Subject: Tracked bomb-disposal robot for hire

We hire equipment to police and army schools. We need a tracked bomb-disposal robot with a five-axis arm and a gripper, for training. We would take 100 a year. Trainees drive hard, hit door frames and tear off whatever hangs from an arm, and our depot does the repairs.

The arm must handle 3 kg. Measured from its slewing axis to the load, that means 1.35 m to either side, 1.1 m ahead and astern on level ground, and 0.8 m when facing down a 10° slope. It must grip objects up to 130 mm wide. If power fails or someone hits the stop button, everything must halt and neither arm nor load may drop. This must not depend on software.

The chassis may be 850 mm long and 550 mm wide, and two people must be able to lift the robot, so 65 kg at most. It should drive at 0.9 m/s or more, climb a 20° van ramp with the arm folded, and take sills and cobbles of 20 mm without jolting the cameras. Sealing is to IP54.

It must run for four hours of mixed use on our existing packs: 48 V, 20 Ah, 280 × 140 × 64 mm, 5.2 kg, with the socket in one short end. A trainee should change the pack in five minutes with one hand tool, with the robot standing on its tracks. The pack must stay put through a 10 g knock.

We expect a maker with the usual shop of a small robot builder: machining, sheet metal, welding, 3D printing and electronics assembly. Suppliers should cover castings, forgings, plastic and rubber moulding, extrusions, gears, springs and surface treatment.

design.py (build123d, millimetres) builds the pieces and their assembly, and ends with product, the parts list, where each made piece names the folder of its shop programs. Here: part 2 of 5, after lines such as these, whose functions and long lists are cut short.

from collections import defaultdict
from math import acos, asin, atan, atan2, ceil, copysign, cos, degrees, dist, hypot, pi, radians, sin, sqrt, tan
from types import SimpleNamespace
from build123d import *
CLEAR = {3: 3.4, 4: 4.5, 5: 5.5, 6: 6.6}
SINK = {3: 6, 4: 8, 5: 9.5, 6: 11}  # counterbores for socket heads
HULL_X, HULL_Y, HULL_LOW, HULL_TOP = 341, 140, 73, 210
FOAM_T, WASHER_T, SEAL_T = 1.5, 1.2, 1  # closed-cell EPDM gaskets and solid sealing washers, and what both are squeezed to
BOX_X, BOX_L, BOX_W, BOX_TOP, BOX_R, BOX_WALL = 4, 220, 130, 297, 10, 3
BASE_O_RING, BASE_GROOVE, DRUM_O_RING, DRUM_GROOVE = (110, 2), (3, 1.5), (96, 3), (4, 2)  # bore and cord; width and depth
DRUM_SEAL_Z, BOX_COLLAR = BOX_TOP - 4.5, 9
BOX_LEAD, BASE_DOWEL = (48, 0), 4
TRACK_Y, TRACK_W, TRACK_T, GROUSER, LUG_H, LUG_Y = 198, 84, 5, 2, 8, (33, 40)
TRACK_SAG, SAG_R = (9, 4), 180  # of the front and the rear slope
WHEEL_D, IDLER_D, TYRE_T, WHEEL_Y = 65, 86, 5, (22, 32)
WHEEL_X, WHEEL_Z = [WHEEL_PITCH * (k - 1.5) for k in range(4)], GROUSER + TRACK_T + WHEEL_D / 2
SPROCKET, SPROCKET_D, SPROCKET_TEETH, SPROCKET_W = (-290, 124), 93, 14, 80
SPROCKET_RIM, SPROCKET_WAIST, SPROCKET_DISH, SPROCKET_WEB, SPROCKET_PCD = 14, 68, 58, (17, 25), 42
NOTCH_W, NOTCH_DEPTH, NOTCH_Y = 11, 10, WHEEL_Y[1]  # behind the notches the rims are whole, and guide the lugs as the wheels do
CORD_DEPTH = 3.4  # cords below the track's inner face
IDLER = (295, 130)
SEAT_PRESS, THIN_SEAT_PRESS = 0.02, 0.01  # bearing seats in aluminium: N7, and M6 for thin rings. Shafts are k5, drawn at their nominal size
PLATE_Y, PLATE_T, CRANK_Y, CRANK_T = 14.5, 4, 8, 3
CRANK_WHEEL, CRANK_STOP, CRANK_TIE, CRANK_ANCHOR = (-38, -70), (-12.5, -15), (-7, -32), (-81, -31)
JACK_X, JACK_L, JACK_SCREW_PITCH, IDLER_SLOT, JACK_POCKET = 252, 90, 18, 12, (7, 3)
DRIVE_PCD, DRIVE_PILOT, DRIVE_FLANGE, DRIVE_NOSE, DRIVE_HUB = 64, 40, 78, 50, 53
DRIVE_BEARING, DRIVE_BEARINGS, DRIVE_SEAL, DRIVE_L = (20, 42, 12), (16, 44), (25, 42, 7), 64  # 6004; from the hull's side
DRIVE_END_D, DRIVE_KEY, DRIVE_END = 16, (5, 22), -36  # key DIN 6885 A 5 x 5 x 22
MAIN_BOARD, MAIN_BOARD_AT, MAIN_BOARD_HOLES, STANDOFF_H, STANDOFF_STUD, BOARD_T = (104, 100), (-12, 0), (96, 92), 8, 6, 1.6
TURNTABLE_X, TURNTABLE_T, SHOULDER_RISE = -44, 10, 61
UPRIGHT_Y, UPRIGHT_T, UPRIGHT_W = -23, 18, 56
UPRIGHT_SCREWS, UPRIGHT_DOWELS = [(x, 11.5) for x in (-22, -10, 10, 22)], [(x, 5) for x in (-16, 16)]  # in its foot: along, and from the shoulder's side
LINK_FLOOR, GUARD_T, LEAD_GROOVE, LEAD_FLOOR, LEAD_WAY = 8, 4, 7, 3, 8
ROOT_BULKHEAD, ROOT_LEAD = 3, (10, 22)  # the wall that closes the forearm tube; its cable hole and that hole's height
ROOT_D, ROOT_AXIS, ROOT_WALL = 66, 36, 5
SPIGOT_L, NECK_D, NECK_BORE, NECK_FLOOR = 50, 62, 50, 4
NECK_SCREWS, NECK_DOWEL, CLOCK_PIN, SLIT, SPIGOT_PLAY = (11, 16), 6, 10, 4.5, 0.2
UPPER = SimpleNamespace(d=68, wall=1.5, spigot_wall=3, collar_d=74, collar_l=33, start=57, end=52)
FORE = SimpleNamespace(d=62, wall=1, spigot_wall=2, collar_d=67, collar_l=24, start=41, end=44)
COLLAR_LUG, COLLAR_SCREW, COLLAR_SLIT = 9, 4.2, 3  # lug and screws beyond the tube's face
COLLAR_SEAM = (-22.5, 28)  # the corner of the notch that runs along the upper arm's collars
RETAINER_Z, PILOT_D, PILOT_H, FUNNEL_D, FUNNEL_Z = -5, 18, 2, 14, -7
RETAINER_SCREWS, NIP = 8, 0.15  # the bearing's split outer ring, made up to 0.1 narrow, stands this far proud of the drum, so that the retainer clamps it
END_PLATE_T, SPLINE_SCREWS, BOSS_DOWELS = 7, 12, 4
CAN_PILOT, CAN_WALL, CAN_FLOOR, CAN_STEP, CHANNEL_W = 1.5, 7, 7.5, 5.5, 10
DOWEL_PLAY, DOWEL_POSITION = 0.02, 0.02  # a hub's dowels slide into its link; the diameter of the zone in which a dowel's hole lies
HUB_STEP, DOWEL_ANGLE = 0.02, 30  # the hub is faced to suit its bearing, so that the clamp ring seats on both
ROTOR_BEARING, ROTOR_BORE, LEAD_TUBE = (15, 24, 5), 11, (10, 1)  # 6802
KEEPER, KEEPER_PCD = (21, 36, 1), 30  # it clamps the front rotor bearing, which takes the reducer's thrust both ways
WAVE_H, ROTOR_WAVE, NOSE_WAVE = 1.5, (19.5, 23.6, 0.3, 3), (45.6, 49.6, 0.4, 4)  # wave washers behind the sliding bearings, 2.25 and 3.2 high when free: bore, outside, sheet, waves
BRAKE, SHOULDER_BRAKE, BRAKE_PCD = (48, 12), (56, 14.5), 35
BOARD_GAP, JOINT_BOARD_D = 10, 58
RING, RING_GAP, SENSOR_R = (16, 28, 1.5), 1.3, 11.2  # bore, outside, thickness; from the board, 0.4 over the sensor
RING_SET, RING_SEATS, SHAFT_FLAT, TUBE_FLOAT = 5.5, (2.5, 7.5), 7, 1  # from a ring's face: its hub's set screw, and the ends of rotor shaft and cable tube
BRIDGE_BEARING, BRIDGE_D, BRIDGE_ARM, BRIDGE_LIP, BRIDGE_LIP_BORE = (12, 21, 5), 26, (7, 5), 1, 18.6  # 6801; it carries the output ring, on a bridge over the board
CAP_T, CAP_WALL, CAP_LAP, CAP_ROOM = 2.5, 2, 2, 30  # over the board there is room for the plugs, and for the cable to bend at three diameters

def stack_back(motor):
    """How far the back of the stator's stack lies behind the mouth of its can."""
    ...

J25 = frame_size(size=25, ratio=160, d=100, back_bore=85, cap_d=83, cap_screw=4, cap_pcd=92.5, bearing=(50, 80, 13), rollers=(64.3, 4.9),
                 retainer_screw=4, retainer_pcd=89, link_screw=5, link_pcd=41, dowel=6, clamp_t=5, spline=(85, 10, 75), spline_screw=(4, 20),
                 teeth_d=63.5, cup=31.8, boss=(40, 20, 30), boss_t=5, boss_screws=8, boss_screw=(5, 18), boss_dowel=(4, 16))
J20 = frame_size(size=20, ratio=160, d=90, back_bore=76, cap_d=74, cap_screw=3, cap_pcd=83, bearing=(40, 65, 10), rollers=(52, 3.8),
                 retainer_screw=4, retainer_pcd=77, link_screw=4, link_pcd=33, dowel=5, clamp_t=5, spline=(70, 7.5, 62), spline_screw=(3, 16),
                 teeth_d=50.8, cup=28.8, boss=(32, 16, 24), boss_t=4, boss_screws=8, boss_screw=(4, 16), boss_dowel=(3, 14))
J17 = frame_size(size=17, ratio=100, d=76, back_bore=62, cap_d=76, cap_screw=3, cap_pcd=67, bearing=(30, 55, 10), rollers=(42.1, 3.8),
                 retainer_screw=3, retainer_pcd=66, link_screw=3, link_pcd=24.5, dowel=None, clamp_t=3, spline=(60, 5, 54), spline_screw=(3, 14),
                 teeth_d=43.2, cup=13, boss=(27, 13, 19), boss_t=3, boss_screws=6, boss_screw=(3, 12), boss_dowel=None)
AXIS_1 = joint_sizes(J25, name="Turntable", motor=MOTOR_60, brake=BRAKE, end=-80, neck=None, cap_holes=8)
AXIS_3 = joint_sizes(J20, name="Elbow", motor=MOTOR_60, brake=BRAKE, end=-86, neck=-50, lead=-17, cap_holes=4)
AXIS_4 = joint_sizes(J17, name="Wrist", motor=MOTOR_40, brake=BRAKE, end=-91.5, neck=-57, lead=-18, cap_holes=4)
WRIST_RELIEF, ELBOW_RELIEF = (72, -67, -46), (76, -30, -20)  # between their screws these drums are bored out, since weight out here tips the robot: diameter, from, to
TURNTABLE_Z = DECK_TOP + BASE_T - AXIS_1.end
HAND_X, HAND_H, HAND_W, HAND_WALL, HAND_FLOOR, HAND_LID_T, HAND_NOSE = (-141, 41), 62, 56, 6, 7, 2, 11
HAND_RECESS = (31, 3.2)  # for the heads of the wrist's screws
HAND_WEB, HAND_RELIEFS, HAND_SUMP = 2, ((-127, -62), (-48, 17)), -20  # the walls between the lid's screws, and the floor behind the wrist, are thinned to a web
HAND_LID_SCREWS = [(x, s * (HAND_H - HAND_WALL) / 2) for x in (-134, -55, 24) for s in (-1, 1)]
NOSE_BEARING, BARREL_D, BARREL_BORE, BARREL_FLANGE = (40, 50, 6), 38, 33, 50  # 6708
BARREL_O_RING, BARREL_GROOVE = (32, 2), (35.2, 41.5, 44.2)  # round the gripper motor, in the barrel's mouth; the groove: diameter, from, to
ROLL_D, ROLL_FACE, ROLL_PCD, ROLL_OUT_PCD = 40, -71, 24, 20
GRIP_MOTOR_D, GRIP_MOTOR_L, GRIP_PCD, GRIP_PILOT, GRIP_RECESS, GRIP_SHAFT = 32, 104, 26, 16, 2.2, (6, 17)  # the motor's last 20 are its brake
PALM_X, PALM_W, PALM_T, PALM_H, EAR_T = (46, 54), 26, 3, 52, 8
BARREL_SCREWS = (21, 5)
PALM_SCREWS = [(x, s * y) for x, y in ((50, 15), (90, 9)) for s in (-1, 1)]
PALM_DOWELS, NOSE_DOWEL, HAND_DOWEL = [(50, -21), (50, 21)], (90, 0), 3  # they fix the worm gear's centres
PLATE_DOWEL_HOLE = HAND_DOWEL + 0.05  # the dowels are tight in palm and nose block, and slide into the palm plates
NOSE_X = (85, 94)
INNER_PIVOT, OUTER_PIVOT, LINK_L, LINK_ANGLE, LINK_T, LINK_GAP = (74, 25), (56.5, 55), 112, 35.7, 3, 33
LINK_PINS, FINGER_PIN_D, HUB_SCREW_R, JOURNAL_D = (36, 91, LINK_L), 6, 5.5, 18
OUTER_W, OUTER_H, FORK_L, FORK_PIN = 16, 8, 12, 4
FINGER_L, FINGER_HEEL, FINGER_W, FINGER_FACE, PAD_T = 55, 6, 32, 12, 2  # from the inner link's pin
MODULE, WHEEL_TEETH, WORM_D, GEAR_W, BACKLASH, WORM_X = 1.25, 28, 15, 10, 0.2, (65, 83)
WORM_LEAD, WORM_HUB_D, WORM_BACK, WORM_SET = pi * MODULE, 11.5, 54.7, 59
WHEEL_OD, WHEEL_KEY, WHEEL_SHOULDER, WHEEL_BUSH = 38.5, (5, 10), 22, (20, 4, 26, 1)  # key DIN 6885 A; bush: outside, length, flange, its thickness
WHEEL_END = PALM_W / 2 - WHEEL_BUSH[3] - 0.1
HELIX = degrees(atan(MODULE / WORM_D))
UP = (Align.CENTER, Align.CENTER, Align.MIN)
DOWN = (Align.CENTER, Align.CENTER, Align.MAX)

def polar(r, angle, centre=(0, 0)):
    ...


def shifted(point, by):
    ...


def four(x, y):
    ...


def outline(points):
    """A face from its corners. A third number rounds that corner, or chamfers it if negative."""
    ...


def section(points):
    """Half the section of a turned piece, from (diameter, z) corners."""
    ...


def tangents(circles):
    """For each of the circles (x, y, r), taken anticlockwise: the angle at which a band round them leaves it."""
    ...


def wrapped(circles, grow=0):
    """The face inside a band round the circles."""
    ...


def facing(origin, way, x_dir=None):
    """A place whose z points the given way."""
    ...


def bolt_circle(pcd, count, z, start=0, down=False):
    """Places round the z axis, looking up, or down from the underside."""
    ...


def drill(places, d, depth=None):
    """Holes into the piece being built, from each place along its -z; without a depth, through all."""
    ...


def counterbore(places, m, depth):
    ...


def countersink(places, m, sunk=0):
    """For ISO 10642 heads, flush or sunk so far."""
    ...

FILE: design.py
def make_jack_block():
    with BuildPart() as block:
        with BuildSketch():
            RectangleRounded(14, JACK_SCREW_PITCH + 12, 2)
        extrude(amount=PLATE_Y, both=True)
        drill([facing((0, y, z), (0, 0, z)) for y, z in four(JACK_SCREW_PITCH / 2, PLATE_Y)], 5, 11)
        drill([facing((0, 0, 0), (1, 0, 0))], 6)
    return block.part


def spring_length(tip, size):
    return dist(tip, CRANK_ANCHOR) - sum(size.reach)


def make_spring(tip, size):
    with BuildPart() as spring:
        Cylinder(size.d / 2, spring_length(tip, size), align=UP)
        Hole(size.d / 2 - size.wire)
    return spring.part


def make_sprocket():
    """z = 0 is the middle of the track; the deep dish looks at the hull."""
    half, neck = SPROCKET_W / 2, SPROCKET_W / 2 - SPROCKET_RIM
    with BuildPart() as sprocket:
        revolve(section([(SPROCKET_DISH, -half, -0.5), (SPROCKET_D, -half, -0.5), (SPROCKET_D, -neck), (SPROCKET_WAIST, -neck), (SPROCKET_WAIST, neck), (SPROCKET_D, neck),
                         (SPROCKET_D, half, -0.5), (SPROCKET_DISH, half, -1.5), (SPROCKET_DISH, SPROCKET_WEB[1]), (20, SPROCKET_WEB[1]), (20, SPROCKET_WEB[0], -0.5), (SPROCKET_DISH, SPROCKET_WEB[0])]), axis=Axis.Z)
        with BuildSketch(Plane.XY.offset(NOTCH_Y), Plane.XY.offset(-half)):
            with PolarLocations(SPROCKET_D / 2, SPROCKET_TEETH):
                SlotOverall(2 * NOTCH_DEPTH, NOTCH_W)
        extrude(amount=half - NOTCH_Y, mode=Mode.SUBTRACT)
        drill(bolt_circle(SPROCKET_PCD, 3, 0, 180), CLEAR[6])
    return sprocket.part


def make_drive_housing():
    """z = 0 lies on the hull's side."""
    seat, w, (first, second) = DRIVE_BEARING[1] - SEAT_PRESS, DRIVE_BEARING[2], DRIVE_BEARINGS
    with BuildPart() as housing:
        revolve(section([(seat, 0, -0.5), (DRIVE_FLANGE, 0, -0.5), (DRIVE_FLANGE, 8, -0.5), (DRIVE_NOSE, 8), (DRIVE_NOSE, DRIVE_L, -0.5), (seat, DRIVE_L, -0.5),
                         (seat, second), (36, second), (36, first + w), (seat, first + w)]), axis=Axis.Z)
        drill(bolt_circle(DRIVE_PCD, 4, 0, 45), CLEAR[6])
    return housing.part


SHAFT_FLANGE = TRACK_Y - HULL_Y + SPROCKET_WEB[0]
CIRCLIP = (19, 1.2)  # DIN 471 20 x 1.2: groove and thickness
KEY_Z = DRIVE_END + 3 + DRIVE_KEY[1] / 2


def make_drive_shaft():
    """z = 0 lies on the hull's side."""
    (d, _, w), (first, second), nose = DRIVE_BEARING, DRIVE_BEARINGS, SHAFT_FLANGE + SPROCKET_WEB[1] - SPROCKET_WEB[0]
    with BuildPart() as shaft:
        revolve(section([(0, DRIVE_END), (DRIVE_END_D - 0.02, DRIVE_END, -1), (DRIVE_END_D - 0.02, 8), (d, 8, -1), (d, first - 1.3), (CIRCLIP[0], first - 1.3), (CIRCLIP[0], first), (d, first),
                         (d, second + w), (DRIVE_SEAL[0], second + w), (DRIVE_SEAL[0], DRIVE_L + 1), (DRIVE_HUB, DRIVE_L + 1, -0.5), (DRIVE_HUB, SHAFT_FLANGE, -0.5), (19.95, SHAFT_FLANGE), (19.95, nose, -0.5), (0, nose)]), axis=Axis.Z)
        drill(bolt_circle(SPROCKET_PCD, 3, SHAFT_FLANGE, 180), 6, SHAFT_FLANGE - DRIVE_L - 1)
        drill([(0, 0, nose)], 6, 12)  # for a puller
        with BuildSketch(Plane.YZ.offset(DRIVE_END_D / 2 - 3)):
            with Locations((0, KEY_Z)):
                SlotOverall(DRIVE_KEY[1], DRIVE_KEY[0], rotation=90)
        extrude(amount=4, mode=Mode.SUBTRACT)
    return shaft.part


def sag(a, b, depth):
    """The arc in which the track hangs between two wheels."""
    between = ((a[0] + b[0]) / 2, (a[1] + b[1]) / 2)
    return (*polar((a[2] + b[2]) / 2 + depth - SAG_R, tangents([a, b])[0], between), SAG_R)


FRONT_WHEELS, REAR_WHEELS = [(*SPROCKET, SPROCKET_D / 2), (WHEEL_X[0], WHEEL_Z, WHEEL_D / 2)], [(WHEEL_X[-1], WHEEL_Z, WHEEL_D / 2), (*IDLER, IDLER_D / 2)]
TRACK_WHEELS = [circle for (a, b), depth in zip((FRONT_WHEELS, REAR_WHEELS), TRACK_SAG) for circle in (a, sag(a, b, depth), b)]


def track_links():
    """The place of each pitch on the track's inner face, x pointing outward. The first lies at the very front of the sprocket."""
    leave, runs = tangents(TRACK_WHEELS), []
    for k, (x, z, r) in enumerate(TRACK_WHEELS):
        after = TRACK_WHEELS[(k + 1) % len(TRACK_WHEELS)]
        runs.append((radians((leave[k] - leave[k - 1]) % 360) * (r + CORD_DEPTH), (x, z), r, leave[k - 1], True))
        runs.append((dist(polar(r, leave[k], (x, z)), polar(after[2], leave[k], after[:2])), (x, z), r, leave[k], False))
    total, cord = sum(run[0] for run in runs), SPROCKET_D / 2 + CORD_DEPTH
    count, places = round(total / (2 * pi * cord / SPROCKET_TEETH)), []
    for k in range(count):
        way = (radians((180 - leave[-1]) % 360) * cord + k * total / count) % total
        for length, centre, r, angle, round_wheel in runs:
            if way < length:
                angle += degrees(way / (r + CORD_DEPTH)) * round_wheel
                places.append(Pos(*centre) * Rot(0, 0, angle) * Pos(r, 0 if round_wheel else way))
                break
            way -= length
    return places


def make_track():
    lug, grouser = outline([(1, -4.5), (1, 4.5), (-LUG_H, 2), (-LUG_H, -2)]), outline([(TRACK_T - 1, -4), (TRACK_T + GROUSER, -2), (TRACK_T + GROUSER, 2), (TRACK_T - 1, 4)])
    with BuildPart() as track:
        with BuildSketch():
            add(wrapped(TRACK_WHEELS, TRACK_T))
            add([at * grouser for at in track_links()])
            add(wrapped(TRACK_WHEELS), mode=Mode.SUBTRACT)
        extrude(amount=TRACK_W / 2, both=True)
        for z in (LUG_Y[0], -LUG_Y[1]):
            extrude([Pos(0, 0, z) * at * lug for at in track_links()], amount=LUG_Y[1] - LUG_Y[0])
    return track.part


# ================================================================ Joint modules

def neck_screws(j, x):
    """In a drum's coordinates: the neck leaves along +x."""
    return [facing((x, y, j.neck + z), (1, 0, 0)) for y, z in four(*NECK_SCREWS)]


def neck_dowel(j, x):
    return facing((x, 0, j.neck + NECK_SCREWS[1]), (1, 0, 0))


def cap_screws(j, z):
    return bolt_circle(j.cap_pcd, j.cap_holes, z, 180 / j.cap_holes, down=True)


def boss_screws(j, z):
    return bolt_circle(j.boss[2], j.boss_screws, z, 180 / j.boss_screws, down=True)


def spline_screws(j, z):
    return bolt_circle(j.spline[2], SPLINE_SCREWS, z, down=True)


def can_screws(motor, z):
    return bolt_circle(motor.d + CAN_WALL, 4, z, 45, down=True)


def link_dowels(j, z, down=False):
    return bolt_circle(j.link_pcd, 2, z, DOWEL_ANGLE, down)


def disc_dowels(z):
    return [Pos(x, UPRIGHT_Y - y, z) for x, y in UPRIGHT_DOWELS]


def foot_dowels():
    return [facing((x, -UPRIGHT_FOOT, z), (0, -1, 0)) for x, z in UPRIGHT_DOWELS]


def root_dowels():
    return [Rot(0, 0, 30) * at for at in link_dowels(J20, LINK_FLOOR)]


def boss_dowels(j, z, down=True):
    """Between the boss's screws. They take the torque that friction leaves: 226 N m in size 25, 102 in size 20."""
    return bolt_circle(j.boss[2], BOSS_DOWELS, z, down=down)


def base_dowels(z, down=False):
    return bolt_circle(AXIS_1.cap_pcd, 2, z, down=down)


def retainer_screws(j, z):
    return bolt_circle(j.retainer_pcd, RETAINER_SCREWS, z, 180 / RETAINER_SCREWS)


def relief(bore, d, low, high):
    return [(bore, high), (d, high), (d, low), (bore, low)]


def make_drum(j):
    """The joint's housing: output bearing from the front, circular spline and motor from the back."""
    seat, spline, cup_room, shoulder = j.bearing[1], j.spline[0], j.teeth_d + 3, j.spline_z + j.spline[1]
    back = [(spline, j.spline_z + 0.5), (j.back_bore, j.spline_z + 0.5)] if j.back_bore > spline else []
    lap = j.d - 2 * CAP_WALL - 0.1  # a cap as wide as the drum sits on a spigot
    end = [(lap, j.end, -0.3), (lap, j.end + CAP_LAP), (j.d, j.end + CAP_LAP)] if j.cap_d == j.d else [(j.d, j.end, -0.5)]
    front = relief(cup_room, *ELBOW_RELIEF) if j is AXIS_3 else []
    back += relief(j.back_bore, *WRIST_RELIEF) if j is AXIS_4 else []
    with BuildPart() as drum:
        revolve(section([*end, (j.d, RETAINER_Z - NIP, -0.3), (seat, RETAINER_Z - NIP, -0.5), (seat, j.ring_z), (cup_room, j.ring_z), *front, (cup_room, shoulder),
                         (spline, shoulder), *back, (j.back_bore, j.end, -0.5)]), axis=Axis.Z)
        drill(retainer_screws(j, RETAINER_Z - NIP), j.retainer_screw, 9)
        drill(spline_screws(j, shoulder), j.spline_screw[0], 2 * j.spline_screw[0] + 2)
        drill(cap_screws(j, j.end), j.cap_screw, 2 * j.cap_screw + 3)
        if j.neck:
            drill(neck_screws(j, j.d / 2), 5, 12)
            drill([facing((j.d / 2, 0, j.neck + j.lead), (1, 0, 0))], 12, 12)
            if j.dowel:
                drill([neck_dowel(j, j.d / 2)], NECK_DOWEL, 2 * NECK_DOWEL - NECK_FLOOR + 0.5)
        else:  # dowels for the base, the ring of spots just above the box, and the groove for the box's O-ring
            drill(base_dowels(j.end, down=True), BASE_DOWEL, BASE_DOWEL + 0.5)
            drill([Rot(0, 0, 15 * k) * facing((j.d / 2, 0, BOX_TOP + 4 - TURNTABLE_Z), (1, 0, 0)) for k in range(24)], 3, 1.5)
            with BuildSketch(Plane.XZ):
                with Locations((j.d / 2, DRUM_SEAL_Z - TURNTABLE_Z)):
                    Rectangle(2 * DRUM_GROOVE[1], DRUM_GROOVE[0])
            revolve(axis=Axis.Z, mode=Mode.SUBTRACT)
    return drum.part


def make_output_hub(j):
    """Carries the bearing's inner ring, the flexspline and the cable tube; the next link sits on its pilot."""
    d, flange, nose, end, bore, back = j.bearing[0], j.flange_d, j.boss[1] - 0.03, j.boss_z - 3, LEAD_TUBE[0] + 0.05, j.ring_z + HUB_STEP
    with BuildPart() as hub:
        revolve(section([(bore, end), (nose, end, -0.3), (nose, back), (d, back, -0.5), (d, RETAINER_Z), (flange, RETAINER_Z),
                         (flange, -3.9), (d + 6, -3.9), (d + 6, -1.9), (flange, -1.9), (flange, 0, -0.3), (PILOT_D - 0.04, 0), (PILOT_D - 0.04, PILOT_H, -0.3),
                         (FUNNEL_D, PILOT_H, -0.5), (FUNNEL_D, FUNNEL_Z), (bore, FUNNEL_Z)]), axis=Axis.Z)
        drill(bolt_circle(j.link_pcd, 6, 0), j.link_screw, 2 * j.link_screw + 2)
        drill(boss_screws(j, back), j.boss_screw[0], j.boss_screw[1] - j.boss_t - j.clamp_t + 2.5)
        if j.dowel:
            drill(link_dowels(j, 0), j.dowel, j.dowel + 0.5)
            drill(boss_dowels(j, back), j.boss_dowel[0], j.boss_dowel[1] - j.boss_t - j.clamp_t + 1)
    return hub.part


def make_retainer(j):
    """Clamps the bearing's outer ring; the hub's O-ring runs in its bore."""
    bore, recess = j.flange_d + 0.3, j.rollers[0] + 4
    with BuildPart() as ring:
        revolve(section([(recess, RETAINER_Z), (j.d, RETAINER_Z, -0.3), (j.d, -1, -0.5), (bore, -1, -0.3), (bore, RETAINER_Z + 0.5, -0.3), (recess, RETAINER_Z + 0.5)]), axis=Axis.Z)
        countersink(retainer_screws(j, -1), j.retainer_screw)
    return ring.part


def make_clamp_ring(j):
    with BuildPart() as ring:
        revolve(section([(j.boss[1], j.boss_z), (j.boss[0], j.boss_z), (j.boss[0], j.boss_z + 1), (j.bearing[0] + 7, j.boss_z + 1), (j.bearing[0] + 7, j.ring_z), (j.boss[1], j.ring_z, -0.3)]), axis=Axis.Z)
        drill(boss_screws(j, 0), CLEAR[j.boss_screw[0]])
        if j.dowel:
            drill(boss_dowels(j, 0), j.boss_dowel[0])
    return ring.part


def keeper_screws(z):
    return bolt_circle(KEEPER_PCD, 3, z, down=True)


def make_bearing_plate(j):
    """Screwed down with the circular spline; it holds the front rotor bearing between its lip and the keeper, and the motor can sits on its pilot."""
    z, seat, d, pilot, m = j.spline_z, ROTOR_BEARING[1] - THIN_SEAT_PRESS, j.back_bore - 0.05, j.plate_z - CAN_PILOT, j.spline_screw[0]
    recess, floor = KEEPER[1] + 0.5, z - 1 - ROTOR_BEARING[2] + NIP
    with BuildPart() as plate:
        revolve(section([(21, z), (d, z, -0.3), (d, j.plate_z, -0.3), (j.motor.d, j.plate_z), (j.motor.d, pilot, -0.3), (recess, pilot), (recess, floor),
                         (seat, floor, -0.3), (seat, z - 1), (21, z - 1)]), axis=Axis.Z)
        counterbore(spline_screws(j, pilot), m, CAN_PILOT + m + 0.3)
        drill(can_screws(j.motor, j.plate_z), 3, END_PLATE_T)
        drill(keeper_screws(floor), 3, z - floor)
    return plate.part


def make_bearing_keeper():
    with BuildPart() as keeper:
        add(make_ring(*KEEPER))
        drill(keeper_screws(0), CLEAR[3])
    return keeper.part


CHANNEL_FLOOR, OUTLET_FLOOR = 1.5, -5  # from the stator's outside


def can_outlet(motor):
    y, z = CHANNEL_W / 2, CAN_FLOOR + 2
    return Plane.YZ * Pos(0, -motor.can_l) * outline([(-y, -z, 3.2), (y, -z, 3.2), (y, z, 3.2), (-y, z, 3.2)])


def make_motor_can(motor):
    """z = 0 is its mouth. The stator is bonded in against a shoulder; the rear rotor bearing slides in the closed end, on a wave washer."""
    bore, d, seat, end = motor.d + 0.05, motor.d + 2 * CAN_WALL, ROTOR_BEARING[1] + 0.01, -motor.can_l
    shoulder, floor = -stack_back(motor), end + CAN_FLOOR
    with BuildPart() as can:
        revolve(section([(bore, 0, -0.5), (d, 0, -0.3), (d, end + CAN_STEP, -0.5), (motor.d + 1, end + CAN_STEP), (motor.d + 1, end, -0.3), (21, end), (21, end + 1),
                         (seat, end + 1), (seat, floor, -0.3), (motor.d - 1.4, floor), (motor.d - 1.4, shoulder), (bore, shoulder)]), axis=Axis.Z)
        drill(can_screws(motor, end), CLEAR[3])
        drill(bolt_circle(BRAKE_PCD, 3, floor, 60), 3, CAN_FLOOR)
        with Locations((motor.d / 2 + CHANNEL_FLOOR, 0)):  # the arm cable passes in this channel
            Box(CAN_WALL, CHANNEL_W, motor.can_l, align=(Align.MIN, Align.CENTER, Align.MAX), mode=Mode.SUBTRACT)
        extrude(Pos(motor.d / 2 + OUTLET_FLOOR, 0) * can_outlet(motor), amount=2 * CAN_WALL, mode=Mode.SUBTRACT)  # the motor's leads come out here
    return can.part


def make_rotor_shaft(j):
    """From the front: wave generator, bearing, rotor, bearing, and on one flat the brake's disc and the encoder's hub."""
    (d, _, w), rotor, waist = ROTOR_BEARING, j.motor.bore - 0.03, j.plate_z - CAN_PILOT - 1
    front, seat, stop, back, end = j.spline_z + j.spline[1] - 0.3, j.spline_z - 1 - w, j.stack_z - 2, j.can_z + 1 + WAVE_H + w, j.board_z + RING_GAP + RING_SEATS[0]
    nose = [(17.5, seat), (17.5, waist), (rotor, waist, -0.3)] if rotor > 18 else [(rotor, seat, -0.3)]
    with BuildPart() as shaft:
        revolve(section([(ROTOR_BORE, front), (d - 0.03, front, -0.3), (d - 0.03, j.spline_z - 1), (d, j.spline_z - 1), (d, seat), *nose, (rotor, stop), (rotor + 2, stop), (rotor + 2, stop - 1.5),
                         (17.5, stop - 1.5), (17.5, back), (d, back), (d, back - w), (d - 0.03, back - w), (d - 0.03, end, -0.3), (ROTOR_BORE, end)]), axis=Axis.Z)
        with Locations((SHAFT_FLAT, 0, j.can_z)):
            Box(d, d, j.can_z - end, align=(Align.MIN, Align.CENTER, Align.MAX), mode=Mode.SUBTRACT)
    return shaft.part


def make_encoder_hub(d, rest):
    """Carries a magnet ring, whose face is z = 0. It comes off its shaft when its set screw is loosened."""
    bore, flange, t = RING
    with BuildPart() as hub:
        revolve(section([(bore - 0.05, 0.2), (bore - 0.05, t), (flange, t), (flange, t + 1), (d, t + 1), *rest]), axis=Axis.Z)
        drill([facing((d / 2, 0, RING_SET), (1, 0, 0))], 3, 5)
    return hub.part


def make_motor_encoder_hub():
    """It stops on the end of the rotor shaft."""
    bore, seat, length = ROTOR_BEARING[0], RING_SEATS[0], 8
    return make_encoder_hub(22, [(22, length, -0.3), (bore, length, -0.3), (bore, seat), (ROTOR_BORE, seat), (ROTOR_BORE, 0.2)])


BRIDGE_SEAT = BOARD_GAP + BRIDGE_LIP - RING_GAP  # from the output ring's face to its bearing


def make_output_encoder_hub():
    """Its bearing centres it and sets its gap; the cable tube only turns it, and ends short of its flared mouth."""
    (neck, _, w), bore, way, seat = BRIDGE_BEARING, LEAD_TUBE[0] + 0.05, LEAD_TUBE[0] - 2 * LEAD_TUBE[1], RING_SEATS[1] + TUBE_FLOAT
    body, end = BRIDGE_SEAT - BRIDGE_LIP - 0.5, BRIDGE_SEAT + w + 1
    return make_encoder_hub(18, [(18, body, -0.3), (neck + 2, body), (neck + 2, BRIDGE_SEAT), (neck, BRIDGE_SEAT), (neck, end, -0.3), (way, end, 1.4), (way, seat), (bore, seat), (bore, 0.2, -0.5)])


def bridge_outline():
    with BuildSketch() as star:
        Circle(BRIDGE_D / 2)
        with PolarLocations(BRAKE_PCD / 4, 3, 60):
            SlotCenterToCenter(BRAKE_PCD / 2, BRIDGE_ARM[0])
        fillet(star.vertices().filter_by(lambda v: hypot(v.X, v.Y) < BRIDGE_D / 2 + 0.1), 3.2)
    return star.sketch


def make_encoder_bridge():
    """It stands on three spacers over the board, and holds the output ring's bearing."""
    (_, d, w), top = BRIDGE_BEARING, BRIDGE_LIP + BRIDGE_BEARING[2]
    with BuildPart() as bridge:
        extrude(bridge_outline(), amount=BRIDGE_ARM[1])
        Cylinder(BRIDGE_D / 2, top, align=UP)
        Hole(BRIDGE_LIP_BORE / 2)
        drill([(0, 0, top)], d - THIN_SEAT_PRESS, w)
        drill(bolt_circle(BRAKE_PCD, 3, 0, 60), 3.2)
    return bridge.part


def make_cable_tube(j):
    with BuildPart() as tube:
        with Locations((0, 0, FUNNEL_Z)):
            Cylinder(LEAD_TUBE[0] / 2, FUNNEL_Z - j.tube_z, align=DOWN)
            Hole(LEAD_TUBE[0] / 2 - LEAD_TUBE[1])
    return tube.part


def make_joint_cap(j):
    """A deep cap over brake and board."""
    pilot, inside, z = j.back_bore - 0.1, j.cap_d - 2 * CAP_WALL, j.end
    with BuildPart() as cap:
        revolve(section([(0, j.cap_z - CAP_T), (j.cap_d, j.cap_z - CAP_T, 6), (j.cap_d, z - 3), (j.d, z - 3, -0.5), (j.d, z), (pilot, z), (pilot, z + 2, -0.3),
                         (inside, z + 2), (inside, j.cap_z, 4), (0, j.cap_z)]), axis=Axis.Z)
        drill(cap_screws(j, z), CLEAR[j.cap_screw])
    return cap.part


WRIST_FACE = AXIS_4.cap_z - 3


def make_wrist_cap():
    """A cup as wide as the drum; its long screws stand inside it."""
    j = AXIS_4
    inside, lip = j.d - 2 * CAP_WALL, j.end + CAP_LAP
    with BuildPart() as cap:
        revolve(section([(0, WRIST_FACE), (j.d, WRIST_FACE, -0.4), (j.d, lip), (inside, lip, -0.3), (inside, j.cap_z), (0, j.cap_z)]), axis=Axis.Z)
        countersink(cap_screws(j, WRIST_FACE), j.cap_screw)
    return cap.part


BOARD_NOTCH = (23, 10)  # the cables pass the board here: from this radius, so wide
BUS_PLUG_R, BUS_PLUG_ANGLES = 21.8, {"neck": 96, "hub": 142.5}  # with their latches outward
JOINT_PLUGS = {**{way: polar(BUS_PLUG_R, angle) for way, angle in BUS_PLUG_ANGLES.items()}, "motor": (-5, -21.8), "brake": (20, 12)}


def make_joint_board():
    with BuildPart() as board:
        with BuildSketch():
            Circle(JOINT_BOARD_D / 2)
            with Locations((BOARD_NOTCH[0] + 10, 0)):
                SlotOverall(20, BOARD_NOTCH[1], mode=Mode.SUBTRACT)
        extrude(amount=BOARD_T)
        Hole(6)
        drill(bolt_circle(BRAKE_PCD, 3, 0, 60), 3.2)
    return board.part


MAIN_PLUGS = {"power": (-30, 42), "arm": (-10, 42), "12 V": (14, 42), "coil": (32, 42), "radio": (-32, -42), "tracks": (-11, -42), "controller": (10, -42), "stop": (30, -42)}


def make_main_board():
    with BuildPart() as board:
        Box(*MAIN_BOARD, BOARD_T, align=UP)
        drill(four(MAIN_BOARD_HOLES[0] / 2, MAIN_BOARD_HOLES[1] / 2), 3.2)
    return board.part


# ================================================================ Links

RISER = LEAD_FLOOR + LEAD_WAY / 2  # the cable's way up the upright, from the shoulder's side
DISC_GROOVE, DISC_OUTLET = (3.5, -27), (-24.5, -35.5)  # along y


def lead_slot(y0, y1):
    return outline([(x, y, LEAD_GROOVE / 2) for x, y in ((-LEAD_GROOVE / 2, y1), (LEAD_GROOVE / 2, y1), (LEAD_GROOVE / 2, y0), (-LEAD_GROOVE / 2, y0))])


def make_turntable():
    """z = 0 lies on the output hub. The hub covers the cable's groove underneath, and the upright's foot covers its outlet on top."""
    j = J25
    with BuildPart() as disc:
        revolve(section([(0, PILOT_H + 5.5), (PILOT_D, PILOT_H + 5.5), (PILOT_D, 0, -0.3), (j.d, 0, -0.5), (j.d, TURNTABLE_T, -0.8), (0, TURNTABLE_T)]), axis=Axis.Z)
        extrude(lead_slot(*DISC_GROOVE), amount=PILOT_H + 5.5, mode=Mode.SUBTRACT)
        extrude(Pos(0, 0, LEAD_FLOOR) * lead_slot(*DISC_OUTLET), amount=TURNTABLE_T, mode=Mode.SUBTRACT)
        counterbore(bolt_circle(j.link_pcd, 6, TURNTABLE_T), j.link_screw, 5.3)
        drill(link_dowels(j, 0, down=True), j.dowel + DOWEL_PLAY, j.dowel + 0.5)
        counterbore([facing((x, UPRIGHT_Y - y, 0), (0, 0, -1)) for x, y in UPRIGHT_SCREWS], 5, 5.3)
        drill(disc_dowels(TURNTABLE_T), j.dowel, j.dowel + 0.5)
    return disc.part


UPRIGHT_FOOT = SHOULDER_RISE - TURNTABLE_T
UPRIGHT_GROOVE, COVER_FOOT_SCREW = (0, -25), (0, 5.5 - UPRIGHT_FOOT)


def arch(width, foot):
    return outline([(-width / 2, -foot), (width / 2, -foot), (width / 2, width / 2, width / 2), (-width / 2, width / 2, width / 2)])


def guard_d(j):
    return j.link_pcd + SINK[j.link_screw] - 0.5


def make_shoulder_upright():
    """z = 0 lies on the shoulder's output hub."""
    j = J25
    with BuildPart() as upright:
        extrude(arch(UPRIGHT_W, UPRIGHT_FOOT), amount=UPRIGHT_T)
        drill([(0, 0, UPRIGHT_T)], guard_d(j) + 1, UPRIGHT_T - LINK_FLOOR)
        extrude(Pos(0, 0, LEAD_FLOOR) * lead_slot(*UPRIGHT_GROOVE), amount=UPRIGHT_T, mode=Mode.SUBTRACT)
        drill([facing((0, -UPRIGHT_FOOT, RISER), (0, -1, 0))], LEAD_WAY, 30)
        Hole(PILOT_D / 2)
        drill(bolt_circle(j.link_pcd, 6, 0), CLEAR[j.link_screw])
        drill(link_dowels(j, 0), j.dowel + DOWEL_PLAY)
        drill([facing((x, -UPRIGHT_FOOT, z), (0, -1, 0)) for x, z in UPRIGHT_SCREWS], 5, 15)
        drill(foot_dowels(), j.dowel, j.dowel + 0.5)
        drill([(*COVER_FOOT_SCREW, UPRIGHT_T)], 3, 6)
        drill([facing((0, UPRIGHT_W / 2, 4.5), (0, 1, 0))], 4, 4)  # for the gauge that sets the shoulder's zero
    return upright.part


def make_cable_guard(j):
    """Lies under the heads of the link's screws, keeps the cable in its groove and takes the cover's screw."""
    with BuildPart() as guard:
        with BuildSketch():
            Circle(guard_d(j) / 2)
            SlotCenterPoint(polar(20, -30), polar(11, -30), LEAD_GROOVE - 1, mode=Mode.SUBTRACT)
        extrude(amount=GUARD_T)
        drill(bolt_circle(j.link_pcd, 6, 0), CLEAR[j.link_screw])
        Hole(4 / 2)
    return guard.part


UPRIGHT_COVER_T, COVER_BOSS, FOOT_BOSS = 4, 12, 6.5

def make_upright_cover():
    """It comes down on its two bosses, and so squeezes its gasket."""
    seat, top = UPRIGHT_T + SEAL_T, UPRIGHT_T + UPRIGHT_COVER_T
    with BuildPart() as cover:
        extrude(Pos(0, 0, seat) * arch(UPRIGHT_W, UPRIGHT_FOOT - 0.5), amount=top - seat)
        fillet(cover.edges().group_by(Axis.Z)[-1].filter_by(lambda e: e.center().Y > 1 - UPRIGHT_FOOT), 2.5)
        with Locations((0, 0, seat)):
            Cylinder(COVER_BOSS / 2, seat - LINK_FLOOR - GUARD_T, align=DOWN)
        with Locations((*COVER_FOOT_SCREW, seat)):
            Cylinder(FOOT_BOSS / 2, SEAL_T, align=DOWN)
        counterbore([(0, 0, top)], 4, 2)
        drill([COVER_FOOT_SCREW], CLEAR[3])
    return cover.part


def make_upright_gasket():
    with BuildPart() as gasket:
        extrude(arch(UPRIGHT_W, UPRIGHT_FOOT - 0.5), amount=FOAM_T)
        drill([(0, 0)], COVER_BOSS)
        drill([COVER_FOOT_SCREW], FOOT_BOSS)
    return gasket.part


def spigot_d(tube):
    return tube.d - 2 * tube.wall - SPIGOT_PLAY


def spigot_bore(tube):
    return spigot_d(tube) - 2 * tube.spigot_wall


def make_neck(j, tube, reach):
    """Saddled on a drum whose axis is y; the tube stops on the shoulder at z = reach."""
    saddle, floor, end = sqrt(j.d ** 2 - NECK_D ** 2) / 2 - 1, j.d / 2 + NECK_FLOOR, reach + SPIGOT_L
    flare = [(NECK_D, reach - 2 - (tube.d - NECK_D) / 2), (tube.d, reach - 2)] if tube.d > NECK_D else []
    with BuildPart() as neck:
        revolve(section([(0, saddle), (NECK_D, saddle), *flare, (tube.d, reach), (spigot_d(tube), reach), (spigot_d(tube), end, -1),
                         (spigot_bore(tube), end, -0.5), (spigot_bore(tube), reach + 6), (NECK_BORE, reach + 3), (NECK_BORE, floor), (0, floor)]), axis=Axis.Z)
        Cylinder(j.d / 2, 2 * NECK_D, rotation=(90, 0, 0), mode=Mode.SUBTRACT)
        drill([(x, y, floor) for x, y in four(*NECK_SCREWS)], CLEAR[5], 10)
        drill([(0, j.lead, floor)], 12, 10)
        if j.dowel:
            drill([(0, NECK_SCREWS[1], floor)], NECK_DOWEL, 10)
        drill([facing((0, -spigot_d(tube) / 2, reach + CLOCK_PIN), (0, -1, 0))], 3, 5)
    return neck.part


def tube_length(tube, link):
    return link - tube.start - tube.end


def make_link_tube(tube, link):
    """Each end is slit for its collar; the slit also takes the neck's clocking pin."""
    length = tube_length(tube, link)
    with BuildPart() as pipe:
        Cylinder(tube.d / 2, length, align=UP)
        Hole(tube.d / 2 - tube.wall)
        with BuildSketch(Plane.YZ):
            with Locations((0, 0), (0, length)):
                SlotOverall(2 * (tube.collar_l - 1), SLIT, rotation=90)
        extrude(amount=tube.d, mode=Mode.SUBTRACT)
    return pipe.part


COLLAR_SEAT = 6


def collar_screws(tube):
    return [facing((tube.d / 2 + COLLAR_SCREW, COLLAR_SEAT, tube.collar_l * f), (0, 1, 0)) for f in (0.27, 0.73)]


def collar_outline(tube):
    corner = tube.d / 2 + COLLAR_LUG - 2
    return wrapped([(0, 0, tube.collar_d / 2), (corner, -9, 2), (corner, 9, 2)])


def make_collar(tube):
    """A slit clamp ring with its lug on +x."""
    with BuildPart() as collar:
        extrude(collar_outline(tube), amount=tube.collar_l)
        Hole(tube.d / 2)
        Box(tube.d, COLLAR_SLIT, tube.collar_l, align=(Align.MIN, Align.CENTER, Align.MIN), mode=Mode.SUBTRACT)
        drill(collar_screws(tube), CLEAR[4], COLLAR_SEAT)
        drill([at * Pos(0, 0, 20) for at in collar_screws(tube)], 7.5, 20)
        drill([at * Pos(0, 0, -COLLAR_SEAT) for at in collar_screws(tube)], 4, 20)
        if tube is UPPER:
            with Locations(COLLAR_SEAM):
                Box(5, 5, tube.collar_l, align=(Align.MAX, Align.MIN, Align.MIN), mode=Mode.SUBTRACT)
    return collar.part


def make_forearm_root():
    """z = 0 lies on the elbow's output hub; the tube leaves along +x."""
    j, r, along = J20, ROOT_D / 2, Plane.YZ.offset(ROOT_D / 2).shift_origin((ROOT_D / 2, 0, ROOT_AXIS))
    with BuildPart() as root:
        extrude(Rot(0, 0, 90) * arch(ROOT_D, FORE.start), amount=ROOT_AXIS)
        with Locations(along):
            Cylinder(r, FORE.start - r, align=UP)
            Cylinder(spigot_d(FORE) / 2, FORE.start - r + SPIGOT_L, align=UP)
        chamfer(root.edges().group_by(Axis.X)[-1], 1)
        drill([(0, 0, ROOT_AXIS)], ROOT_D - 2 * ROOT_WALL, ROOT_AXIS - LINK_FLOOR)
        drill([facing((FORE.start + SPIGOT_L, 0, ROOT_AXIS), (1, 0, 0))], spigot_bore(FORE), FORE.start + SPIGOT_L - r - ROOT_BULKHEAD)
        drill([facing((r + ROOT_BULKHEAD, 0, ROOT_LEAD[1]), (1, 0, 0))], ROOT_LEAD[0], 12)
        with BuildSketch():  # the cable's way to the tube
            SlotCenterPoint((9.5, 0), (19, 0), LEAD_GROOVE)
        extrude(amount=LINK_FLOOR, mode=Mode.SUBTRACT)
        drill([(0, 0, LINK_FLOOR)], PILOT_D, LINK_FLOOR)
        drill(bolt_circle(j.link_pcd, 6, LINK_FLOOR, 30), CLEAR[j.link_screw], LINK_FLOOR)
        drill(root_dowels(), j.dowel + DOWEL_PLAY, LINK_FLOOR)
        drill([(FORE.start + CLOCK_PIN, 0, ROOT_AXIS + spigot_d(FORE) / 2)], 3, 5)
    return root.part


ROOT_COVER_SEAT, ROOT_COVER_END, ROOT_COVER_WALL = 63, ROOT_D / 2 - 0.3, 2.5


def make_elbow_cover():
    """A shell, closed toward the tube. It comes down on its boss, and so squeezes its gasket."""
    r, low, end, t = ROOT_D / 2, LINK_FLOOR + GUARD_T, ROOT_COVER_END, ROOT_COVER_WALL
    with BuildPart() as cover:
        shell = outline([(-r, 0), (t - r, 0), (t - r, r - t, r - t), (end - t, r - t), (end - t, 0), (end, 0), (end, r), (-r, r, r)])
        revolve(Pos(0, 0, ROOT_AXIS) * shell, axis=Axis((0, 0, ROOT_AXIS), (1, 0, 0)), revolution_arc=180)
        split(bisect_by=Plane.XY.offset(ROOT_AXIS + SEAL_T))
        with Locations((0, 0, low)):
            Cylinder(COVER_BOSS / 2, ROOT_AXIS + r - 1.5 - low, align=UP)
        counterbore([(0, 0, ROOT_AXIS + r)], 4, ROOT_AXIS + r - ROOT_COVER_SEAT)
    return cover.part


def make_elbow_gasket():
    with BuildPart() as gasket:
        extrude(Rot(0, 0, 90) * arch(ROOT_D, ROOT_COVER_END), amount=FOAM_T)
        drill([(0, 0)], COVER_BOSS)
    return gasket.part


# ================================================================ Hand

HAND_BACK = HAND_X[0] + HAND_WALL
HAND_STEP = HAND_X[1] - HAND_NOSE
NOSE_SEAT, NOSE_SEAT_L = NOSE_BEARING[1] + 0.01, NOSE_BEARING[2] + WAVE_H  # the bearing slides here, and the actuator locates the barrel


def roll_axis(x, way=1):
    return facing((x, 0, 0), (way, 0, 0), (0, 1, 0))


def hand_cavity(x0=HAND_BACK, x1=HAND_STEP, wall=HAND_WALL):
    h = HAND_H / 2 - wall
    return outline([(x, y, 8.5) for x, y in ((x0, -h), (x1, -h), (x1, h), (x0, h))])


def make_hand_housing():
    """Open on +z; the closed side is screwed to the wrist's output hub."""
    j, h, w, floor = J17, HAND_H / 2, HAND_W / 2, HAND_FLOOR - HAND_W / 2
    with BuildPart() as housing:
        extrude(outline([(HAND_X[0], -h, 4), (HAND_X[1] - 8, -h), (HAND_X[1], 3.5 - h), (HAND_X[1], h - 3.5), (HAND_X[1] - 8, h), (HAND_X[0], h, 4)]), amount=w, both=True)
        with Locations((HAND_STEP, 0, w)):
            Box(200, HAND_H, HAND_LID_T, align=(Align.MAX, Align.CENTER, Align.MAX), mode=Mode.SUBTRACT)
        extrude(Pos(0, 0, floor) * hand_cavity(), amount=HAND_W, mode=Mode.SUBTRACT)
        for x0, x1 in HAND_RELIEFS:
            extrude(Pos(0, 0, floor) * hand_cavity(x0, x1, HAND_WEB), amount=HAND_W, mode=Mode.SUBTRACT)
        extrude(Pos(0, 0, HAND_WEB - w) * hand_cavity(x1=HAND_SUMP), amount=HAND_FLOOR, mode=Mode.SUBTRACT)
        with BuildSketch(Plane.XY.offset(-w)):  # the cable comes up beside the barrel here
            SlotCenterPoint((0, 7.75), (0, 15.5), LEAD_GROOVE - 2.4)
        extrude(amount=HAND_FLOOR, mode=Mode.SUBTRACT)
        Hole(PILOT_D / 2)
        drill([(0, 0, floor)], HAND_RECESS[0], HAND_RECESS[1])
        drill(bolt_circle(j.link_pcd, 6, floor), CLEAR[j.link_screw])
        drill([roll_axis(HAND_X[1])], NOSE_SEAT, NOSE_SEAT_L)
        drill([roll_axis(HAND_X[1])], BARREL_D + 4, HAND_NOSE + 2)
        drill([roll_axis(HAND_X[0], -1) * at for at in bolt_circle(ROLL_PCD, 4, 0, 45)], CLEAR[3], HAND_WALL)
        drill([(x, y, w - HAND_LID_T) for x, y in HAND_LID_SCREWS], 3, 9)
    return housing.part


def make_hand_lid():
    h = HAND_H / 2
    with BuildPart() as plate:
        extrude(outline([(HAND_X[0], -h, 4), (HAND_STEP - 0.3, -h), (HAND_STEP - 0.3, h), (HAND_X[0], h, 4)]), amount=HAND_LID_T)
        drill(HAND_LID_SCREWS, CLEAR[3])
    return plate.part


def make_roll_barrel():
    """Along z, as the hand's x. It carries the palm, and the gripper motor lies inside."""
    (seat, _, w), nose, face, (groove, low, high) = NOSE_BEARING, HAND_X[1], PALM_X[0], BARREL_GROOVE
    with BuildPart() as barrel:
        revolve(section([(10, ROLL_FACE, -0.3), (BARREL_D - 2, ROLL_FACE, -0.5), (BARREL_D - 2, nose - w - 2), (seat, nose - w), (seat, nose), (seat + 3, nose), (seat + 3, nose + 1),
                         (BARREL_FLANGE, nose + 1), (BARREL_FLANGE, face, -0.3), (BARREL_BORE, face, -0.5), (BARREL_BORE, high), (groove, high), (groove, low), (BARREL_BORE, low),
                         (BARREL_BORE, ROLL_FACE + 4), (10, ROLL_FACE + 4)]), axis=Axis.Z)
        drill(bolt_circle(ROLL_OUT_PCD, 4, ROLL_FACE + 4, 45), CLEAR[3], 4)
        drill([(x, y, face) for x, y in four(*BARREL_SCREWS)], 3, face - nose)
    return barrel.part


def palm_ears():
    (x0, x1), (px, py), h = PALM_X, OUTER_PIVOT, PALM_H / 2
    ear = [(x1, h + 6, 10), (px + 8, py + 5.5, 5), (px - 5, py + 5.5, 5), (x0, h + 14, 10)]
    return outline(ear + [(x, -y, r) for x, y, r in ear[::-1]])


def make_palm():
    (x0, x1), (px, py) = PALM_X, OUTER_PIVOT
    with BuildPart() as palm:
        with Locations(((x0 + x1) / 2, 0)):
            Box(x1 - x0, PALM_H, PALM_W)
        extrude(palm_ears(), amount=EAR_T / 2, both=True)
        drill([(px, py), (px, -py)], FORK_PIN + 0.05)
        drill([roll_axis(x1)], GRIP_SHAFT[0] + 1, x1 - x0)
        drill([roll_axis(x0, -1)], GRIP_PILOT, GRIP_RECESS)
        counterbore([roll_axis(x1) * at for at in bolt_circle(GRIP_PCD, 4, 0, 45) + [Pos(p) for p in four(*BARREL_SCREWS)]], 3, 3.2)
        drill([facing((x, y, s * PALM_W / 2), (0, 0, s)) for x, y in PALM_SCREWS[:2] for s in (-1, 1)], 3, 8)
        drill([facing((x, y, s * PALM_W / 2), (0, 0, s)) for x, y in PALM_DOWELS for s in (-1, 1)], HAND_DOWEL, HAND_DOWEL + 0.5)
    return palm.part


def make_palm_plate():
    x, y = INNER_PIVOT
    with BuildPart() as plate:
        extrude(wrapped([(x, y, NOSE_X[1] - x), (PALM_X[0] + 3, y - 3, 3), (PALM_X[0] + 3, 3 - y, 3), (x, -y, NOSE_X[1] - x)]), amount=PALM_T)
        drill([(x, y), (x, -y)], WHEEL_BUSH[0])
        drill([*PALM_DOWELS, NOSE_DOWEL], PLATE_DOWEL_HOLE)
        drill(PALM_SCREWS, CLEAR[3])
    return plate.part


def make_nose_block():
    """Ties the palm plates, and takes the worm's thrust through a flanged bush."""
    x0, x1 = NOSE_X
    with BuildPart() as block:
        extrude(outline([(x0, -8), (x0 + 4.5, -13), (x1, -13), (x1, 13), (x0 + 4.5, 13), (x0, 8)]), amount=PALM_W / 2, both=True)
        drill([roll_axis(x1)], 8)
        drill([facing((x, y, s * PALM_W / 2), (0, 0, s)) for x, y in PALM_SCREWS[2:] for s in (-1, 1)], 3, 8)
        drill([facing((*NOSE_DOWEL, s * PALM_W / 2), (0, 0, s)) for s in (-1, 1)], HAND_DOWEL, HAND_DOWEL + 0.5)
    return block.part


WORM_TIP, WORM_ROOT = WORM_D / 2 + MODULE, WORM_D / 2 - 1.25 * MODULE


def worm_gap(r):
    """Half the groove's width."""
    return (WORM_LEAD / 2 + BACKLASH) / 2 + (r - WORM_D / 2) * tan(radians(20))


def worm_blank():
    (z0, z1), bevel = WORM_X, WORM_TIP - WORM_HUB_D / 2  # 45 degrees down to the hub at both ends, so that the thread runs out blunt
    with BuildPart() as blank:
        revolve(section([(0, WORM_BACK), (WORM_HUB_D, WORM_BACK, -0.3), (WORM_HUB_D, z0), (2 * WORM_TIP, z0 + bevel), (2 * WORM_TIP, z1 - bevel), (WORM_HUB_D, z1), (WORM_HUB_D, NOSE_X[0] - 1),
                         (5.95, NOSE_X[0] - 1), (5.95, NOSE_X[1] - 1, -0.5), (0, NOSE_X[1] - 1)]), axis=Axis.Z)
        drill([facing((0, 0, WORM_BACK), (0, 0, -1))], GRIP_SHAFT[0], 11)
    return blank.part


def make_worm():
    """Along z, as the hand's x: one start, right-handed. The groove crosses +x at the thread's back end."""
    groove = [(r, s * worm_gap(r)) for r, s in ((WORM_ROOT, -1), (WORM_TIP + 0.1, -1), (WORM_TIP + 0.1, 1), (WORM_ROOT, 1))]
    with BuildPart() as turn:
        sweep(Plane.XZ * outline(groove), path=Edge.make_helix(WORM_LEAD, WORM_LEAD, WORM_ROOT), is_frenet=True)
    with BuildPart() as worm:
        add(worm_blank())
        for k in range(-1, 6):
            add(Pos(0, 0, WORM_X[0] + k * WORM_LEAD) * turn.part, mode=Mode.SUBTRACT)
        drill([facing((WORM_HUB_D / 2, 0, WORM_SET), (1, 0, 0))], 3, WORM_HUB_D / 2)
    return worm.part


def tooth_gap(module, teeth):
    """The gap between two involute teeth of 20 degrees, on +x."""
    r = module * teeth / 2
    base, past, root = r * cos(radians(20)), r + 1.4 * module, r - 1.25 * module
    involute = lambda at: tan(acos(base / at)) - acos(base / at)
    flank = [(at, degrees((pi / 2 + BACKLASH / module / 2) / teeth - involute(r) + involute(at))) for at in (base, base + 0.15 * (past - base), (base + past) / 2, past)]
    rise, fall = [polar(at, -half) for at, half in flank], [polar(at, half) for at, half in flank[::-1]]
    feet = [polar(root, s * flank[0][1]) for s in (-1, 1)]
    return Face(Wire([Edge.make_line(feet[0], rise[0]), Edge.make_spline(rise), Edge.make_line(rise[-1], fall[0]), Edge.make_spline(fall), Edge.make_line(fall[-1], feet[1]), Edge.make_line(*feet[::-1])]))


HOB_OVERSIZE = 4  # the gaps are curved a little flatter than the worm, which eases the teeth's ends
TOOTH_OFFSET = 360 / WHEEL_TEETH / 4  # the screws stand a quarter tooth off, so that one wheel suits both sides of the worm


def make_worm_wheel():
    """Throated, so that each tooth wraps round the worm and bears along a line. A tooth and the keyway lie on +x. The gaps keep one section all across"""
    reach, half, key = INNER_PIVOT[1], GEAR_W / 2, WHEEL_KEY[0]
    hob_axis = Axis((reach + HOB_OVERSIZE, 0, 0), (0, 1, 0))
    with BuildPart() as gap:
        revolve(tooth_gap(MODULE, WHEEL_TEETH).rotate(hob_axis, -45), axis=hob_axis, revolution_arc=90)
    with BuildPart() as wheel:
        with BuildSketch(Plane.XZ):
            add(outline([(JOURNAL_D / 2, -half, -0.3), (WHEEL_OD / 2, -half), (WHEEL_OD / 2, half), (JOURNAL_D / 2, half, -0.3)]))
            with Locations((reach, 0)):
                Circle(WORM_D / 2 - MODULE, mode=Mode.SUBTRACT)
        revolve(axis=Axis.Z)
        with PolarLocations(0, WHEEL_TEETH, 180 / WHEEL_TEETH):
            add(Rot(-HELIX, 0, 0) * gap.part, mode=Mode.SUBTRACT)
        with Locations((JOURNAL_D / 2, 0)):
            Box(4.6, key, GEAR_W, mode=Mode.SUBTRACT)
    return wheel.part


def wheel_keyseat():
    return Plane.YZ.offset(JOURNAL_D / 2 - 3) * outline([(sx * WHEEL_KEY[0] / 2, sy * WHEEL_KEY[1] / 2, WHEEL_KEY[0] / 2) for sx, sy in ((-1, -1), (1, -1), (1, 1), (-1, 1))])


def make_wheel_shaft():
    """The worm wheel is keyed on between its shoulder and a spacer, and an inner link is screwed to each end."""
    d, end = JOURNAL_D - 0.03, LINK_GAP / 2
    with BuildPart() as shaft:
        revolve(section([(0, -end), (d, -end, -0.3), (d, -WHEEL_END), (WHEEL_SHOULDER, -WHEEL_END), (WHEEL_SHOULDER, -GEAR_W / 2), (d, -GEAR_W / 2), (d, end, -0.3), (0, end)]), axis=Axis.Z)
        extrude(wheel_keyseat(), amount=4, mode=Mode.SUBTRACT)
        drill(bolt_circle(2 * HUB_SCREW_R, 3, end, -TOOTH_OFFSET) + bolt_circle(2 * HUB_SCREW_R, 3, -end, -TOOTH_OFFSET, down=True), 3, 8)
    return shaft.part


def make_inner_link():
    with BuildPart() as link:
        extrude(wrapped([(0, 0, 11), (LINK_L, 0, 6.5)]), amount=LINK_T)
        drill([(x, 0) for x in LINK_PINS], CLEAR[3])
        countersink(bolt_circle(2 * HUB_SCREW_R, 3, LINK_T), 3)  # the cones carry the worm wheel's torque without play
    return link.part


def make_finger_pin():
    d, end = FINGER_PIN_D, LINK_GAP / 2
    with BuildPart() as pin:
        revolve(section([(0, -end), (d, -end, -0.3), (d, end, -0.3), (0, end)]), axis=Axis.Z)
        drill([(0, 0, end), facing((0, 0, -end), (0, 0, -1))], 3, 8)
    return pin.part


def make_outer_link():
    with BuildPart() as link:
        with BuildSketch():
            with Locations((LINK_L / 2, 0)):
                SlotCenterToCenter(LINK_L, OUTER_H)
        extrude(amount=OUTER_W / 2, both=True)
        with BuildSketch(Plane.XZ):
            with Locations((0, 0), (LINK_L, 0)):
                RectangleRounded(2 * FORK_L, EAR_T + 0.4, 3.2)
        extrude(amount=OUTER_H, both=True, mode=Mode.SUBTRACT)
        drill([(0, 0), (LINK_L, 0)], FORK_PIN)
    return link.part


FINGER_EAR = (OUTER_PIVOT[0] - INNER_PIVOT[0], OUTER_PIVOT[1] - INNER_PIVOT[1])


def make_finger():
    """The upper one, about the inner link's pin."""
    heel, face = -FINGER_HEEL, -FINGER_FACE
    with BuildPart() as finger:
        jaw = [(heel, face, 1), (FINGER_L, face, 1), (FINGER_L, -1)]
        extrude(outline([*jaw, (9, -1, 4.5), (5, 6, 5), (heel, 6, 6)]), amount=FINGER_W / 2, both=True)
        extrude(outline([*jaw, (*shifted(FINGER_EAR, (-12.5, 12)), 5), (heel, -2, 8)]), amount=EAR_T / 2, both=True)
        drill([(0, 0)], FINGER_PIN_D + 0.05)
        drill([FINGER_EAR], FORK_PIN + 0.05)
    return finger.part


def make_finger_pad():
    with BuildPart() as pad:
        with BuildSketch():
            RectangleRounded(FINGER_L + FINGER_HEEL - 2, FINGER_W, 2)
        extrude(amount=PAD_T)
    return pad.part


# ================================================================ Bought parts

HEADS = {"ISO4762": {3: (5.5, 3, 2.5), 4: (7, 4, 3), 5: (8.5, 5, 4), 6: (10, 6, 5)},
         "ISO7380": {3: (5.7, 1.65, 2), 4: (7.6, 2.2, 2.5), 5: (9.5, 2.75, 3), 6: (10.5, 3.3, 4), 8: (14, 4.4, 5)},
         "ISO10642": {3: (6.72, 1.86, 2), 4: (8.96, 2.48, 2.5), 5: (11.2, 3.1, 3), 6: (13.44, 3.72, 4)}}  # across, high, key


def make_screw(standard, m, length):
    d, h, key = HEADS[standard][m]
    head = {"ISO4762": [(m, 0), (d, 0), (d, h, -0.1 * m), (0, h)], "ISO10642": [(m, -h), (d, 0), (0, 0)],
            "ISO7380": [(m, 0), (d, 0), (d, 0.15 * h), (0.8 * d, 0.7 * h), (0.5 * d, h), (0, h)]}[standard]
    with BuildPart() as screw:
        revolve(section([(0, -length), (m, -length, -0.1 * m), *head]), axis=Axis.Z)
        with BuildSketch(Plane.XY.offset(head[-1][1])):
            RegularPolygon(key / 2, 6, major_radius=False)
        extrude(amount=-0.55 * h, mode=Mode.SUBTRACT)
    return screw.part


def make_ring(bore, d, height):
    with BuildPart() as ring:
        Cylinder(d / 2, height, align=UP)
        if bore:
            Hole(bore / 2)
    return ring.part


def make_nut(bore, across, height):
    with BuildPart() as nut:
        with BuildSketch():
            RegularPolygon(across / 2, 6, major_radius=False)
        extrude(amount=height)
        Hole(bore / 2)
    return nut.part


def make_ball_bearing(size, outer):
    """The seals, and the balls as one ridge in the inner ring's track, are drawn as part of the outer ring"""
    bore, d, w = size
    split, race = bore + 0.32 * (d - bore), d - 0.3 * (d - bore)
    track = [(split, 0.3 * w), (split - 0.12 * (d - bore), w / 2), (split, 0.7 * w)]
    with BuildPart() as ring:
        if outer:
            balls = [(across + 0.3, z) for across, z in track[::-1]]
            revolve(section([(d, 0), (d, w), (race, w), (race, w - 0.3), (split + 0.3, w - 0.3), *balls, (split + 0.3, 0.3), (race, 0.3), (race, 0)]), axis=Axis.Z)
        else:
            revolve(section([(bore, 0), (split, 0), *track, (split, w), (bore, w)]), axis=Axis.Z)
    return ring.part


def make_crossed_roller(j, outer):
    """The row of rollers is drawn as one ridge on the inner ring"""
    (bore, d, w), pitch, h = j.bearing, j.rollers[0], j.rollers[1] * 0.707
    with BuildPart() as ring:
        if outer:
            revolve(section([(pitch + 0.5, 0), (d, 0, -0.5), (d, w, -0.5), (pitch + 0.5, w), (pitch + 0.5, w / 2 + h), (pitch + 0.5 + 2 * h, w / 2), (pitch + 0.5, w / 2 - h)]), axis=Axis.Z)
        else:
            revolve(section([(bore, 0, -0.5), (pitch - 0.5, 0), (pitch - 0.5, w / 2 - h), (pitch, w / 2 - h), (pitch + 2 * h, w / 2), (pitch, w / 2 + h), (pitch - 0.5, w / 2 + h), (pitch - 0.5, w), (bore, w, -0.5)]), axis=Axis.Z)
    return ring.part


def make_o_ring(bore, cord):
    with BuildPart() as ring:
        Torus((bore + cord) / 2, cord / 2)
    return ring.part


def make_circular_spline(j):
    """The fine teeth are drawn as smooth faces"""
    d, w, _ = j.spline
    with BuildPart() as ring:
        revolve(section([(j.teeth_d + 0.1, 0), (d, 0, -0.6), (d, w, -0.6), (j.teeth_d + 0.1, w)]), axis=Axis.Z)
        drill(spline_screws(j, 0), j.spline_screw[0] + 0.5)
    return ring.part


def make_flexspline(j):
    """z = 0 is the boss's face; the cup opens downward."""
    d, (boss, bore, _), t = j.teeth_d - 0.4, j.boss, 0.7
    with BuildPart() as cup:
        revolve(section([(bore, 0), (boss, 0), (boss, -0.4), (d, -0.4, 2), (d, -j.cup + 0.1), (d - 2 * t, -j.cup + 0.1), (d - 2 * t, -0.4 - t, 2 - t), (boss, -0.4 - t), (boss, -j.boss_t), (bore, -j.boss_t)]), axis=Axis.Z)
        drill(boss_screws(j, 0), j.boss_screw[0] + 0.5)
        if j.dowel:
            drill(boss_dowels(j, 0), j.boss_dowel[0])
    return cup.part


def make_wave_generator(j):
    """With a rigid hub, which stops on the front rotor bearing. Its oval cam and bearing are drawn round"""
    d, w, bore, balls = j.teeth_d - 2.2, j.spline[1] - 0.3, ROTOR_BEARING[0], 0.82 * j.teeth_d
    with BuildPart() as plug:
        revolve(section([(bore, -1), (17.5, -1), (17.5, 0.5), (d, 0.5), (d, w), (balls + 3, w), (balls + 3, w / 2), (balls - 3, w / 2), (balls - 3, w), (bore, w)]), axis=Axis.Z)
    return plug.part


def make_stator(motor):
    """z = 0 is the back of the stack."""
    with BuildPart() as stator:
        Cylinder(motor.d / 2, motor.stack, align=UP)
        Hole(motor.gap_d / 2)
        with PolarLocations(motor.gap_d / 2, motor.slots):
            Box(2.4, 1.2, motor.stack, align=UP, mode=Mode.SUBTRACT)
    return stator.part


def make_windings(motor):
    inner, outer, tall = motor.gap_d + 2.6, motor.d - 2 * motor.rim, motor.winding
    with BuildPart() as windings:
        for z, way in ((0, -1), (motor.stack, 1)):
            revolve(section([(inner, z), (outer, z), (outer, z + way * tall, -1), (inner, z + way * tall, -1)]), axis=Axis.Z)
        with Locations((0, 0, -tall), (0, 0, motor.stack + tall)):
            with PolarLocations((motor.d + motor.gap_d) / 4, motor.slots):
                Box(motor.d - motor.gap_d, 0.9, 1.5 * tall, mode=Mode.SUBTRACT)
    return windings.part


def make_rotor(motor):
    r = motor.gap_d / 2 - motor.air_gap
    with BuildPart() as rotor:
        with Locations((0, 0, motor.stack / 2)):
            Cylinder(r, motor.stack + 4)
            with PolarLocations(r, motor.poles):
                Box(4, 0.5, motor.stack + 4, mode=Mode.SUBTRACT)
        Hole(motor.bore / 2)
    return rotor.part


def make_brake_body(d, t):
    """Coil, springs and pressure plates round the friction disc; z = 0 is its back."""
    coil, plate = t - 4.5, t - 2
    with BuildPart() as brake:
        revolve(section([(21, 0), (d, 0, -0.5), (d, coil), (d - 3, coil), (d - 3, plate), (d, plate), (d, t), (21, t), (21, plate), (30, plate), (30, coil), (21, coil)]), axis=Axis.Z)
        drill(bolt_circle(BRAKE_PCD, 3, 0, 60), CLEAR[3])
    return brake.part
